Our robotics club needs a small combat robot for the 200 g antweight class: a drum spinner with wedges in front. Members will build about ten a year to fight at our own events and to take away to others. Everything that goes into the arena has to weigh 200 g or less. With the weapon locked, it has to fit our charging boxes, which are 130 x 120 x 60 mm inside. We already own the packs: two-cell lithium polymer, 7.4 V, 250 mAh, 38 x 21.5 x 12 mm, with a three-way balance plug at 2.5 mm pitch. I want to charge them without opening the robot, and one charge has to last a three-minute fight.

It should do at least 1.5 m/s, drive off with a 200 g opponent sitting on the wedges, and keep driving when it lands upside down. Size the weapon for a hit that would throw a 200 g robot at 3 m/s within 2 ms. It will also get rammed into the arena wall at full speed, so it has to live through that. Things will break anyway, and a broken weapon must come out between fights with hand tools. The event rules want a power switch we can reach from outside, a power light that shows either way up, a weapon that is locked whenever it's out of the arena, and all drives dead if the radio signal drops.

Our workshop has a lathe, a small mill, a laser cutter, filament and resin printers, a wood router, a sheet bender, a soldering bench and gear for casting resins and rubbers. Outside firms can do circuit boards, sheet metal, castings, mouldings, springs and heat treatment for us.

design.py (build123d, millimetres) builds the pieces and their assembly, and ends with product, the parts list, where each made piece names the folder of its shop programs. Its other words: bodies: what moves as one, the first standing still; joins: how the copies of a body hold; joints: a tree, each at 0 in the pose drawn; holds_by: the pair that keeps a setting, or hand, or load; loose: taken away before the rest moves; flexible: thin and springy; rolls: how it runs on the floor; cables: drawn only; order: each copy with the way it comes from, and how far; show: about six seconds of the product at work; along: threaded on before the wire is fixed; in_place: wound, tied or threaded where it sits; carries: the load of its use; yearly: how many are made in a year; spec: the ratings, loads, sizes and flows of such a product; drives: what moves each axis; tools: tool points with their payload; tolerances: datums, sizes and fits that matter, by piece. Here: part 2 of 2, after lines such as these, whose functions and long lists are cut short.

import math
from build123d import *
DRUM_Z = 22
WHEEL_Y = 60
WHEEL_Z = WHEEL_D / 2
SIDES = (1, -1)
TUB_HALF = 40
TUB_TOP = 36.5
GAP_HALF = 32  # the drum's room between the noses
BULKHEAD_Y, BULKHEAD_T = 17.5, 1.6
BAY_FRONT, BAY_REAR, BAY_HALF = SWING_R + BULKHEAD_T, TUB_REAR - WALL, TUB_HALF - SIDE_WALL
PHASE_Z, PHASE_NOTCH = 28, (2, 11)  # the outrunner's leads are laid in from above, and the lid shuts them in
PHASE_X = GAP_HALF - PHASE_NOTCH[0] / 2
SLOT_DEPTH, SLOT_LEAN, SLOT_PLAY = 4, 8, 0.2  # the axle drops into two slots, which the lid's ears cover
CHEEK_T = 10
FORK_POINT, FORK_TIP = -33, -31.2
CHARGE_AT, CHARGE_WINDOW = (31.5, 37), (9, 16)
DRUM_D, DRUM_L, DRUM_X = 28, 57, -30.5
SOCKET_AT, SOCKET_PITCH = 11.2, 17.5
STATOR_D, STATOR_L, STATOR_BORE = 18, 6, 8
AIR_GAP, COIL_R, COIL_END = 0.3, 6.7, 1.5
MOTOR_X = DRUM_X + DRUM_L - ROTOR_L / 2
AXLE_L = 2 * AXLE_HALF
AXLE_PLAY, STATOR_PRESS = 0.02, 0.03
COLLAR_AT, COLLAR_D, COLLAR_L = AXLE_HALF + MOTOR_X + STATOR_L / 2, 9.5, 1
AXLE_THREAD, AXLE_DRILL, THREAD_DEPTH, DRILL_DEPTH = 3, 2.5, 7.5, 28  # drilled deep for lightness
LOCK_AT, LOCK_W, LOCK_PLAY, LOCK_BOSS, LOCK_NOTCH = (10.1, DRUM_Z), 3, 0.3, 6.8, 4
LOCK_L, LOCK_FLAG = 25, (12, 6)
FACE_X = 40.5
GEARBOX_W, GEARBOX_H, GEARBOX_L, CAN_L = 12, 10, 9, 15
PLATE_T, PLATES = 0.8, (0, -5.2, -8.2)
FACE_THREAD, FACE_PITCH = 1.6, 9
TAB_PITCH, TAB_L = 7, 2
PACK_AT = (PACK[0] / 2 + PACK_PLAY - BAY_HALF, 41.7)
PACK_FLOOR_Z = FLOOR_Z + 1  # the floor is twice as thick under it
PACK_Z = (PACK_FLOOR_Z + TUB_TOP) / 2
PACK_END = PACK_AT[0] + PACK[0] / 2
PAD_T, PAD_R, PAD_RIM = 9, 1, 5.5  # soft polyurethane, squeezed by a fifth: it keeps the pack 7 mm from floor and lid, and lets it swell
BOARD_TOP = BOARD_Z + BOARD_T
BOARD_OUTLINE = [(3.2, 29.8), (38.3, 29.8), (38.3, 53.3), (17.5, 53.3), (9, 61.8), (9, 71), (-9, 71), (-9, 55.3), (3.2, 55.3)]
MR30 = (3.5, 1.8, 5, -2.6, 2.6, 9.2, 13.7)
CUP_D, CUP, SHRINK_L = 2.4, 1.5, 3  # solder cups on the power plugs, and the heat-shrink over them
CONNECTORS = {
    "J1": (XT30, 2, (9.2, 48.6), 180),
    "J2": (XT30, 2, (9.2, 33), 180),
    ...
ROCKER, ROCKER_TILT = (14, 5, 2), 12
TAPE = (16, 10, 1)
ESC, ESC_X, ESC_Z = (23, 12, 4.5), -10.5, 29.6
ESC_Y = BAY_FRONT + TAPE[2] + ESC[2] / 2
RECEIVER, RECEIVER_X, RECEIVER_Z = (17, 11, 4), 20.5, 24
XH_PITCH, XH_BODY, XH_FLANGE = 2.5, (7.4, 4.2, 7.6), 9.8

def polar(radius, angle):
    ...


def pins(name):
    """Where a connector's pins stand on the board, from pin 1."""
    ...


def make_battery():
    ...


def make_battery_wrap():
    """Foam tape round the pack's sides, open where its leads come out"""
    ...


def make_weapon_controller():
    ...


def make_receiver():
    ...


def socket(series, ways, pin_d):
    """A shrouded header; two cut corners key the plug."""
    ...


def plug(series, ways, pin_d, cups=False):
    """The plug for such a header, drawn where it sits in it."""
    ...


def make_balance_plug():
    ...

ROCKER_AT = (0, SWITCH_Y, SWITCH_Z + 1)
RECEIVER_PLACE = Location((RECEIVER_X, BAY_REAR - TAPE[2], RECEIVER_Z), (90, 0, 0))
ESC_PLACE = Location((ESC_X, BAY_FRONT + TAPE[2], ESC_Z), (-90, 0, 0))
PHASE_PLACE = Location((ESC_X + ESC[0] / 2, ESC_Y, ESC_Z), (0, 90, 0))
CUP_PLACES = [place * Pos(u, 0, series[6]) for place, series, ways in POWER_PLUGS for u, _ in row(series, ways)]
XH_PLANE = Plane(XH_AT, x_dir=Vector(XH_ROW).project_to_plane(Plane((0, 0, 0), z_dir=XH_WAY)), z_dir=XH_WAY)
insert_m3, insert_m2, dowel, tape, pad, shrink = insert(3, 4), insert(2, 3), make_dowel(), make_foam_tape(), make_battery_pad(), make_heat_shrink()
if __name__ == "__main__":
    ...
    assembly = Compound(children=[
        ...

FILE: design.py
        Location((ESC_X, BAY_FRONT, ESC_Z), (-90, 0, 0)) * tape,  # Foam tape-1
        ESC_PLACE * make_weapon_controller(),  # Weapon controller-1
        PHASE_PLACE * socket(MR30, 3, 2),  # Phase socket-1
        PHASE_PLACE * plug(MR30, 3, 2, cups=True),  # Phase plug-1
        *[place * shrink for place in CUP_PLACES],  # Heat-shrink
        RECEIVER_PLACE * Pos(0, 0, -TAPE[2]) * tape,  # Foam tape-2
        RECEIVER_PLACE * make_receiver(),  # Receiver-1
        *[Pos(*PACK_AT, z) * pad for z in (PACK_FLOOR_Z, TUB_TOP - PAD_T)],  # Battery pad
        Pos(*PACK_AT, PACK_Z) * make_battery(),  # Battery-1
        Pos(*PACK_AT, PACK_Z) * make_battery_wrap(),  # Battery wrap-1
        Location(XH_PLANE) * make_balance_plug(),  # Balance plug-1
    ])


# Wiring
BEND = 3.2  # bend radius, in diameters
POWER, PHASE, THIN, SIGNAL, BALANCE = 1.6, 1.2, 0.9, 0.7, 1.3  # 22, 24, 28, 30 and 24 AWG
LOOP_Z = 35.5  # the power leads turn down into their plugs just under the lid
PACK_LEADS, PACK_LEAD_Z = [(44.7, 23), (42.7, 20)], 21.5  # they loop for slack: out at y, up at x
BALANCE_LANE, BALANCE_TURN, BALANCE_Z = 38.4, 23, 25
FEED_LEADS, FEED_Y = [(24.4, -30.5, 28.4), (26.1, -27.3, 30.15)], 25.9  # out at z, up at x, back at y
THROTTLE_Y, THROTTLE_TURN, THROTTLE_Z = 23.5, -24.5, 22
MOTOR_LEADS = {1: (11.3, 53.8, 28), -1: (-11.3, 56.3, 33.3)}  # they turn at x and y, and run at z
RECEIVER_LANE, RECEIVER_TURN, RECEIVER_RISE, RECEIVER_DROP = 23, 52, 33.5, 26
AERIAL = 31  # a quarter wave


def wire(d, colour, *corners):
    """A lead in straight runs from corner to corner, with round bends."""
    points = [Vector(corner) for corner in corners]
    ways = [(b - a).normalized() for a, b in zip(points, points[1:])]
    through = [(points[0], ways[0])]
    for corner, before, after in zip(points[1:], ways, ways[1:]):
        back = BEND * d * math.tan(math.radians(before.get_angle(after)) / 2)
        through += [(corner - before * back, before), (corner + after * back, after)]
    through.append((points[-1], ways[-1]))
    return {"d": d, "finish": f"{colour} plastic", "through": [["frame", [round(v, 2) for v in at], [round(v, 3) for v in way]] for at, way in through]}


def plug_top(name):
    return BOARD_TOP + CONNECTORS[name][0][6]


def harness():
    red, black, blue, white, yellow, grey = "#b3202a", "#16181a", "#23449c", "#e6e6e0", "#d9b21f", "#8c9094"
    cables = []
    # Pack to its plug
    for (x, y), colour, (out, turn) in zip(pins("J1"), (black, red), PACK_LEADS):
        cables.append(wire(POWER, colour, (PACK_END, out, PACK_LEAD_Z), (turn, out, PACK_LEAD_Z), (turn, out, LOOP_Z), (x, y, LOOP_Z), (x, y, plug_top("J1") + CUP)))
    # Pack to the balance plug, out through the lid's window
    for k, colour in zip((-1, 0, 1), (blue, black, red)):
        end, lane = XH_PLANE.from_local_coords((k * XH_PITCH, 0, 0)), BALANCE_LANE + 1.5 * k
        window = (CHARGE_AT[0] - 1.5 + 0.6 * k, CHARGE_AT[1] + 0.5 + 1.8 * k, TUB_TOP - 2 - 0.6 * k)
        cables.append(wire(BALANCE, colour, (PACK_END, lane, BALANCE_Z), (BALANCE_TURN, lane, BALANCE_Z), window, end - XH_PLANE.z_dir * 4, end))
    # Weapon controller to its plug
    tail = ESC_X - ESC[0] / 2
    for (x, y), colour, (z, turn, lane) in zip(pins("J2"), (black, red), FEED_LEADS):
        cables.append(wire(POWER, colour, (tail, FEED_Y, z), (turn, FEED_Y, z), (turn, lane, LOOP_Z), (PACK_END, lane, LOOP_Z), (x, y, LOOP_Z), (x, y, plug_top("J2") + CUP)))
    # Throttle lead
    for k, ((x, y), colour) in enumerate(zip(pins("J7")[::2], (white, black))):
        lane = THROTTLE_Y + 0.9 * k
        cables.append(wire(SIGNAL, colour, (tail, lane, ESC_Z), (THROTTLE_TURN, lane, ESC_Z), (THROTTLE_TURN, lane, THROTTLE_Z), (x, lane, THROTTLE_Z), (x, y, THROTTLE_Z), (x, y, plug_top("J7"))))
    # Phases, through the bulkhead to three coils of the stator
    cups = ESC_X + ESC[0] / 2 + MR30[6] + CUP
    for k, colour in zip((-1, 0, 1), (red, black, blue)):
        cup_z, z = ESC_Z + MR30[0] * k, PHASE_Z + (PHASE + 0.15) * k
        coil = polar(COIL_R, 30 + 30 * k)
        slot = [(PHASE_X - 5, ESC_Y, z), (PHASE_X, ESC_Y, z), (PHASE_X, BULKHEAD_Y, z)]
        cables.append(wire(PHASE, colour, (cups, ESC_Y, cup_z), (cups + 3, ESC_Y, cup_z), *slot, *[(x, coil[0], DRUM_Z + coil[1]) for x in (PHASE_X, MOTOR_X + STATOR_L / 2 + COIL_END)]))
    # Gearmotors
    tabs = FACE_X - GEARBOX_L - CAN_L - TAB_L
    for name, side in zip(("J4", "J5"), SIDES):
        turn, lane, z = MOTOR_LEADS[side]
        for k, ((x, y), colour) in enumerate(zip(pins(name), (red, black))):
            drop, high, tab = turn - side * 1.5 * k, z + side * 1.1 * k, WHEEL_Z + TAB_PITCH * (0.5 - k)
            round_pocket = [(BOARD_OUTLINE[0][0], lane, high)] if side < 0 else []
            cables.append(wire(THIN, colour, (x, y, plug_top(name)), (x, y, high), *round_pocket, (drop, lane, high), (drop, WHEEL_Y, tab), (side * tabs, WHEEL_Y, tab)))
    # Receiver lead and aerial
    board_y, top = BAY_REAR - TAPE[2] - 0.5, RECEIVER_Z + RECEIVER[1] / 2
    for k, ((x, y), colour) in enumerate(zip(pins("J6"), (blue, yellow, white, black, red))):
        lane = RECEIVER_LANE + 1.3 * k
        cables.append(wire(SIGNAL, colour, (lane, board_y, top), (lane, board_y, RECEIVER_RISE), (lane, RECEIVER_TURN, RECEIVER_RISE), (x, y, RECEIVER_DROP), (x, y, plug_top("J6"))))
    root = Vector(RECEIVER_X - RECEIVER[0] / 2, board_y, top - 1)
    cables.append(wire(SIGNAL, grey, root, root - Vector(AERIAL, 0, 0)))
    return cables


def copies(name, *numbers):
    return [f"{name}-{n}" for n in numbers]


def put(names, way, travel):
    return {"put": names, "from": way, "travel": travel}


LEFT, RIGHT, ABOVE, BELOW, AHEAD = [1, 0, 0], [-1, 0, 0], [0, 0, 1], [0, 0, -1], [0, -1, 0]
BLACK, BLUE = "#2b2e30 plastic", "#5c9fe8 plastic"
OUTRUNNER = "frameless brushless outrunner motor 1806, 3000 rpm/V, 7.4 V 8 A"
GEARMOTOR = "N20 gear motor, 6 V, 1.6 A stalled, 51.45:1"
SWITCH = "slim rocker switch 21 x 9.5, 15 A, with board pins"
SOLDERED = ["Battery socket-1", "Weapon socket-1", *copies("Motor socket", 1, 2), "Receiver socket-1", "Throttle socket-1", "Power light-1"]
MATED = [("Battery", 1), ("Weapon", 1), ("Motor", 1), ("Motor", 2), ("Receiver", 1), ("Throttle", 1), ("Phase", 1)]
SLEEVED = {"Battery plug-1": copies("Heat-shrink", 1, 2), "Weapon plug-1": copies("Heat-shrink", 3, 4), "Phase plug-1": copies("Heat-shrink", 5, 6, 7)}

product = {
    "name": "PB antweight drum spinner",
    "yearly": 10,
    "pieces": {
        "Tub": {"folder": "tub", "material": "ABS", "finish": BLACK},
        "Left cheek": {"folder": "left_cheek", "material": "ABS", "finish": BLACK},
        "Right cheek": {"folder": "right_cheek", "material": "ABS", "finish": BLACK},
        "Lid": {"folder": "lid", "material": "ABS", "finish": BLUE},
        "Drum": {"folder": "drum", "material": "ABS", "finish": BLUE},
        "Wheel hub": {"folder": "wheel_hub", "material": "ABS", "finish": BLACK},
        "Tyre": {"folder": "tyre", "material": "silicone", "finish": "#9fadaf plastic"},  # milky and translucent
        "Drum axle": {"folder": "drum_axle", "material": "aluminium 7075-T6", "finish": "aluminium",
                      "threads": [{"male": False, "d": AXLE_THREAD, "pitch": 0.5, "from": [0, 0, z], "to": [0, 0, z + way * THREAD_DEPTH]} for z, way in zip((0, AXLE_L), SIDES)]},
        "Weapon lock": {"folder": "weapon_lock", "material": "ABS", "finish": "#f0641e plastic", "flexible": True},  # a split spring pin
        "Battery pad": {"folder": "battery_pad", "material": "foam", "finish": "dark grey plastic"},
        "Drive board": {"folder": "drive_board", "material": "FR4", "finish": "green plastic"},
        "Drum motor stator": {"bought": OUTRUNNER, "material": "steel", "finish": "blackened steel", "grams": 4.5},
        "Drum motor winding": {"bought": OUTRUNNER, "material": "copper", "finish": "#33261f paint", "grams": 3.5},
        "Drum motor rotor": {"bought": OUTRUNNER, "material": "steel", "finish": "blackened steel", "grams": 7},
        "Gearbox": {"bought": GEARMOTOR, "material": "brass", "finish": "brass", "grams": 3,
                    "threads": [{"male": False, "d": FACE_THREAD, "pitch": 0.35, "from": [way * FACE_PITCH / 2, 0, 0], "to": [way * FACE_PITCH / 2, 0, -PLATE_T]} for way in SIDES]},
        "Drive motor": {"bought": GEARMOTOR, "material": "steel", "finish": "zinc steel", "grams": 5.6},
        "Output shaft": {"bought": GEARMOTOR, "material": "steel", "finish": "stainless steel", "grams": 1},
        "Bearing outer ring": {"bought": "BEARING 686", "grams": 1.8},  # a 686ZZ weighs 2.7 g
        "Bearing inner ring": {"bought": "BEARING 686", "grams": 0.9},
        "Battery": {"bought": "lithium polymer battery 2S 7.4 V 250 mAh 45C, 38 x 21.5 x 12", "finish": "#9a9da3 plastic", "grams": 17},
        "Battery wrap": {"bought": "self-adhesive foam tape 12 x 1.5", "material": "foam", "finish": "dark grey plastic", "grams": 0.15},
        "Drive controller": {"bought": "dual brushed speed controller 2S 7.4 V, 2 x 3 A, 5 A peak, with mixer, failsafe, low-voltage cut-off and 5 V supply", "finish": "#1c4a30 plastic", "grams": 2},
        "Power light": {"bought": "LED 3 mm green, 10 mA, on a 17 mm spacer", "finish": "#4fae5c plastic", "grams": 0.25},
        "Weapon controller": {"bought": "brushless speed controller 2S 7.4 V 12 A, sleeved, with current limit and low-voltage cut-off", "finish": "#1d1f22 plastic", "grams": 3.5},
        "Receiver": {"bought": "radio receiver 2.4 GHz, 4 channels, 5 V 30 mA, with failsafe", "finish": "#1c4a30 plastic", "grams": 1.2},
        "Power switch": {"bought": SWITCH, "material": "PA6", "finish": "#1d1f22 plastic", "grams": 2},
        "Switch rocker": {"bought": SWITCH, "material": "PA6", "finish": "#34363a plastic", "grams": 0.3},
        "Battery socket": {"bought": "connector XT30UPB-M, 15 A", "finish": "#e0b020 plastic", "grams": 0.8},
        "Battery plug": {"bought": "connector XT30U-F, 15 A", "finish": "#e0b020 plastic", "grams": 0.9},
        "Phase socket": {"bought": "connector MR30-M, 15 A", "finish": "#e0b020 plastic", "grams": 1},
        "Phase plug": {"bought": "connector MR30-FB, 15 A", "finish": "#e0b020 plastic", "grams": 1.1},
        "Weapon socket": {"bought": "connector XT30UPB-F, 15 A", "finish": "#e0b020 plastic", "grams": 0.9},
        "Weapon plug": {"bought": "connector XT30U-M, 15 A", "finish": "#e0b020 plastic", "grams": 0.8},
        "Heat-shrink": {"bought": "heat-shrink sleeve 3.2 mm", "material": "rubber", "finish": "#16181a plastic", "grams": 0.01},
        "Motor socket": {"bought": "connector JST B2B-XH-A, 3 A", "finish": "white plastic", "grams": 0.25},
        "Motor plug": {"bought": "connector JST XHP-2, 3 A", "finish": "white plastic", "grams": 0.2},
        "Receiver socket": {"bought": "connector JST B5B-ZR, 1 A", "finish": "white plastic", "grams": 0.15},
        "Receiver plug": {"bought": "connector JST ZHR-5, 1 A", "finish": "white plastic", "grams": 0.1},
        "Throttle socket": {"bought": "connector JST B3B-ZR, 1 A", "finish": "white plastic", "grams": 0.1},
        "Throttle plug": {"bought": "connector JST ZHR-3, 1 A", "finish": "white plastic", "grams": 0.1},
        "Balance plug": {"bought": "balance plug JST XHP-3", "finish": "#f1f1ec plastic", "grams": 0.3},
        "Foam tape": {"bought": "double-sided foam tape 16 x 10 x 1", "material": "foam", "finish": "grey plastic", "grams": 0.05},
        "Entry label": {"bought": "self-adhesive paper label 26 x 21.5", "material": "card", "finish": "white paint", "grams": 0.05},
        "Front lid screw": {"bought": "WOOD 3x10", "material": "steel", "finish": "brass"},  # yellow zinc
        # The machine screws have a nylon locking patch, since liquid threadlocker cracks ABS; their names leave it out
        "Rear lid screw": {"bought": "ISO4762 M3x6", "finish": "stainless steel"},
        "Cheek screw": {"bought": "ISO7380 M3x8", "finish": "stainless steel"},
        "Axle screw": {"bought": "ISO7380 M3x12"},
        "Gearbox screw": {"bought": "ISO7045 M1.6x2"},
        "Board screw": {"bought": "ISO7045 M2x4"},
        "Insert M2": {"bought": "INSERT M2x3"},
        "Insert M3": {"bought": "INSERT M3x4"},
        "Dowel": {"bought": "grooved pin ISO 8745, 2 x 14", "material": "steel", "finish": "stainless steel", "grams": 0.34},
    },
    "bodies": {
        "frame": ["Tub-1"],
        "drum": ["Drum-1", "Drum motor rotor-1", *copies("Bearing outer ring", 1, 2)],
        "left wheel": ["Output shaft-1", "Wheel hub-1", "Tyre-1"],
        "right wheel": ["Output shaft-2", "Wheel hub-2", "Tyre-2"],
        "rocker": ["Switch rocker-1"],
        "lock": ["Weapon lock-1"],
    },
    "joins": [
        # The knurled inserts are melted in, not pressed cold
        *[[name, "Tub-1", "press"] for name in copies("Insert M3", *range(1, 9)) + copies("Insert M2", 1, 2, 3)],
        ["Dowel-1", "Left cheek-1", "press"],
        ["Dowel-2", "Right cheek-1", "press"],
        *[[f"Bearing outer ring-{n}", "Drum-1", "press"] for n in (1, 2)],
        ["Drum motor rotor-1", "Drum-1", "glue"],  # acetone frees the ring from a broken drum
        ["Drum motor stator-1", "Drum axle-1", "press"],
        # The flat drives the wheel. Cyanoacrylate gel, put into the bore, keeps it on, and lets go when the shaft's end is warmed with an iron
        *[[f"Wheel hub-{n}", f"Output shaft-{n}", "glue"] for n in (1, 2)],
        *[[f"Tyre-{n}", f"Wheel hub-{n}", "overmould"] for n in (1, 2)],
        *[[name, "Drive board-1", "solder"] for name in [*SOLDERED, "Drive controller-1", "Power switch-1"]],
        *[[sleeve, name, "crimp"] for name, sleeves in SLEEVED.items() for sleeve in sleeves],  # shrunk on
        ["Phase socket-1", "Weapon controller-1", "solder"],
        *[[f"{name} plug-{n}", f"{name} socket-{n}", "press"] for name, n in MATED],  # plugged, and held by their contacts' springs
        ["Foam tape-1", "Tub-1", "glue"],
        ["Weapon controller-1", "Foam tape-1", "glue"],
        ["Foam tape-2", "Tub-1", "glue"],
        ["Receiver-1", "Foam tape-2", "glue"],
        ["Battery wrap-1", "Battery-1", "glue"],
        ["Battery pad-2", "Battery-1", "glue"],
        ["Entry label-1", "Lid-1", "glue"],
    ],
    "joints": [
        {"name": "left wheel", "type": "hinge", "on": "frame", "moves": "left wheel", "at": [FACE_X, WHEEL_Y, WHEEL_Z], "axis": LEFT},
        {"name": "right wheel", "type": "hinge", "on": "frame", "moves": "right wheel", "at": [-FACE_X, WHEEL_Y, WHEEL_Z], "axis": LEFT},
        {"name": "drum", "type": "hinge", "on": "frame", "moves": "drum", "at": [0, 0, DRUM_Z], "axis": RIGHT},  # its front rises
        {"name": "switch", "type": "hinge", "on": "frame", "moves": "rocker", "at": ROCKER_AT, "axis": AHEAD, "range": [0, 2 * ROCKER_TILT], "holds_by": ["Switch rocker-1", "Power switch-1"]},
        {"name": "lock", "type": "slide", "on": "frame", "moves": "lock", "at": [-TUB_HALF, *LOCK_AT], "axis": RIGHT, "range": [0, LOCK_L + 3], "loose": True},
    ],
    "drives": [
        # 625 rpm and 0.11 N m stalled at 6 V; 770 rpm at 7.4 V, which is 1.9 m/s
        *[{"joint": joint, "by": [f"Gearbox-{n}", f"Output shaft-{n}"], "rated": 0.027, "peak": 0.11, "speed": 4620, "brake": False} for n, joint in ((1, "left wheel"), (2, "right wheel"))],
        # 3.18 mN m an ampere, at 4 and 8 A, less friction; 22,200 rpm at 7.4 V. It is held to 8 A for the half second of a spin-up, and draws up to 2.2 A at speed
        {"joint": "drum", "by": ["Drum motor stator-1", "Drum motor rotor-1"], "rated": 0.011, "peak": 0.023, "speed": 133200, "brake": False},
    ],
    # The two forks bear an opponent of 200 g between them
    "tools": [{"on": name, "at": [side * (TUB_HALF + 4), -21, 4.5], "payload_kg": 0.1} for name, side in zip(("Left cheek-1", "Right cheek-1"), SIDES)],
    # The stator holds by its press fit alone, so its seat is kept as close as the journal
    "tolerances": {"Drum axle": {"features": [{"at": [(STATOR_BORE + STATOR_PRESS) / 2, 0, COLLAR_AT - STATOR_L / 2], "size": "h6"}]}},
    "carries": [{"on": ["Left cheek-1", "Right cheek-1"], "newtons": 2}],
    "rolls": {"along": AHEAD, "wheels": [["left wheel", "Tyre-1"], ["right wheel", "Tyre-2"]]},
    # Rails, at 7.4 V and 8.4 V on a full pack
    #   BAT    from the pack (11 A, 22 A in bursts) through the XT30 at J1, and 5 mm on to the 15 A fuse F1, which is soldered to the board
    #   FUSED  from F1 to the rocker switch SW1 on the board, which cuts all drives
    #   VM     12.5 A peak: from SW1 to the XT30 at J2, the drive controller on the pins of J3 and the two power lights
    #   +5V    from the drive controller, for the receiver
    # Loads
    #   drum motor, 8 A peak: 12 A weapon controller with its current limit set to 8 A, fed from J2, three phase leads through the MR30; throttle from channel 3 through J7
    #   left and right gearmotor, 3.75 ohm: 2.24 A stalled and 4.2 A at a reversal, on the two 3 A (5 A peak) bridges of the drive controller, through J4 and J5
    #   receiver, 30 mA: five leads to J6; the drive controller mixes its channels 1 and 2
    # J1 is male and J2 female, so their plugs can't be swapped. Both controllers come programmed, and stop their motors on signal loss and under 3 V a cell.
    # The pack has no protection chip, as in all such robots, and is charged on a balancing charger. There are no brakes, encoders or fans.
    "cables": harness(),
    "order": [
        {"put": ["Tub-1"]},
        put(copies("Insert M3", 1, 2, 3), LEFT, 10),
        put(copies("Insert M3", 4, 5, 6), RIGHT, 10),
        put(copies("Insert M3", 7, 8) + copies("Insert M2", 1, 2, 3), ABOVE, 35),
        {"group": "axle", "steps": [{"put": ["Drum axle-1"]}, put(["Drum motor stator-1", "Drum motor winding-1"], RIGHT, 70)]},
        {"group": "drum", "steps": [
            {"put": ["Drum-1"]},
            put(["Bearing outer ring-1", "Bearing inner ring-1"], LEFT, 20),
            put(["Bearing outer ring-2", "Bearing inner ring-2"], RIGHT, 10),
            put(["Drum motor rotor-1"], LEFT, 15),
            put(["@axle"], LEFT, 70),
        ]},
        put(["@drum"], [0, *polar(1, 90 - SLOT_LEAN)], 35),  # balanced first, with epoxy in the channel on its light side
        {"group": "left cheek", "steps": [{"put": ["Left cheek-1"]}, put(["Dowel-1"], RIGHT, 15)]},
        put(["@left cheek"], LEFT, 15),
        put(copies("Cheek screw", 1, 2, 3), LEFT, 20),
        {"group": "right cheek", "steps": [{"put": ["Right cheek-1"]}, put(["Dowel-2"], LEFT, 15)]},
        put(["@right cheek"], RIGHT, 15),
        put(copies("Cheek screw", 4, 5, 6), RIGHT, 20),
        put(["Axle screw-1"], LEFT, 25),
        put(["Axle screw-2"], RIGHT, 25),
        {"group": "receiver", "steps": [{"put": ["Receiver-1"]}, put(["Foam tape-2"], [0, 1, 0], 10)]},
        {"put": ["@receiver"], "path": [[0, -2, 0], [0, 0, 22]]},
        *[{"put": [f"Gearbox-{n}", f"Drive motor-{n}", f"Output shaft-{n}"], "path": [[-20 * side, 0, 0], [0, 0, 25]]} for n, side in zip((1, 2), SIDES)],
        put(copies("Gearbox screw", 1, 2), LEFT, 10),
        put(copies("Gearbox screw", 3, 4), RIGHT, 10),
        {"group": "board", "steps": [{"put": ["Drive board-1"]}, put(["Drive controller-1"], ABOVE, 10), put(SOLDERED, ABOVE, 10), put(["Power switch-1", "Switch rocker-1"], ABOVE, 10)]},
        put(["@board"], ABOVE, 30),
        put(copies("Board screw", 1, 2, 3), ABOVE, 30),
        put([*copies("Motor plug", 1, 2), "Receiver plug-1", "Throttle plug-1"], ABOVE, 25),
        {"group": "weapon controller", "steps": [{"put": ["Weapon controller-1"]}, put(["Phase socket-1"], LEFT, 10), put(["Foam tape-1"], AHEAD, 10)]},
        {"put": ["@weapon controller"], "path": [[0, 0.6, 0], [0, 0, 18]]},
        *[{"group": name, "steps": [{"put": [name]}, put(sleeves, way, 5)]} for (name, sleeves), way in zip(SLEEVED.items(), (ABOVE, ABOVE, LEFT))],
        {"put": ["@Phase plug-1"], "path": [[8, 0, 0], [0, 0, 18]]},
        put(["@Weapon plug-1"], ABOVE, 25),
        put(["Weapon lock-1"], RIGHT, LOCK_L + 3),  # ahead of the battery, so that the drum can't start under someone's hands
        put(["Battery pad-1"], ABOVE, 30),
        {"group": "battery", "steps": [{"put": ["Battery pad-2"]}, put(["Battery-1"], BELOW, 10), put(["Battery wrap-1"], BELOW, 15)]},
        put(["@battery"], ABOVE, 25),
        put(["@Battery plug-1"], ABOVE, 25),
        {"group": "left wheel", "steps": [{"put": ["Wheel hub-1"]}, {"put": ["Tyre-1"], "in_place": "poured"}]},
        put(["@left wheel"], LEFT, 15),
        {"group": "right wheel", "steps": [{"put": ["Wheel hub-2"]}, {"put": ["Tyre-2"], "in_place": "poured"}]},
        put(["@right wheel"], RIGHT, 15),
        put(["Lid-1"], ABOVE, 15),
        put(copies("Front lid screw", 1, 2) + copies("Rear lid screw", 1, 2), ABOVE, 15),
        put(["Entry label-1"], ABOVE, 10),
        put(["Balance plug-1"], ABOVE, 10),  # it comes on the pack's lead and is fed through the lid's window
    ],
    "show": [
        {"move": {"switch": 2 * ROCKER_TILT}, "seconds": 0.4},
        {"move": {"lock": LOCK_L - CHEEK_T - TUB_HALF + GAP_HALF}, "seconds": 0.4},  # the lock is drawn clear of the drum
        {"move": {"drum": 720}, "seconds": 0.9},
        {"move": {"roll": 120, "drum": 2880}, "seconds": 1.8, "steady": True},
        {"move": {"roll": 0, "drum": 4680}, "seconds": 1.5, "steady": True},
        {"move": {"drum": 5040, "switch": 0}, "seconds": 0.7},
        {"move": {"lock": 0}, "seconds": 0.3},
    ],
    "spec": {
        "grams": 194,
        "size": [106, 115, 52],  # 100 wide without the lock
        "volts": 7.4,
        # The hardest hit, which throws 200 g at 3.9 m/s within 2 ms on a full pack, and both forks rammed into a wall at 1.9 m/s; a full pack makes that 85 N each
        "loads": [
            {"on": "Drum-1", "newtons": 390, "way": [0, 0, -1], "at": [DRUM_X + SOCKET_AT, -DRUM_D / 2, DRUM_Z]},
            *[{"on": name, "newtons": 75, "way": [0, 1, 0], "at": [side * (TUB_HALF + 4), FORK_TIP, 0.3]} for name, side in zip(("Left cheek-1", "Right cheek-1"), SIDES)],
        ],
    },
}
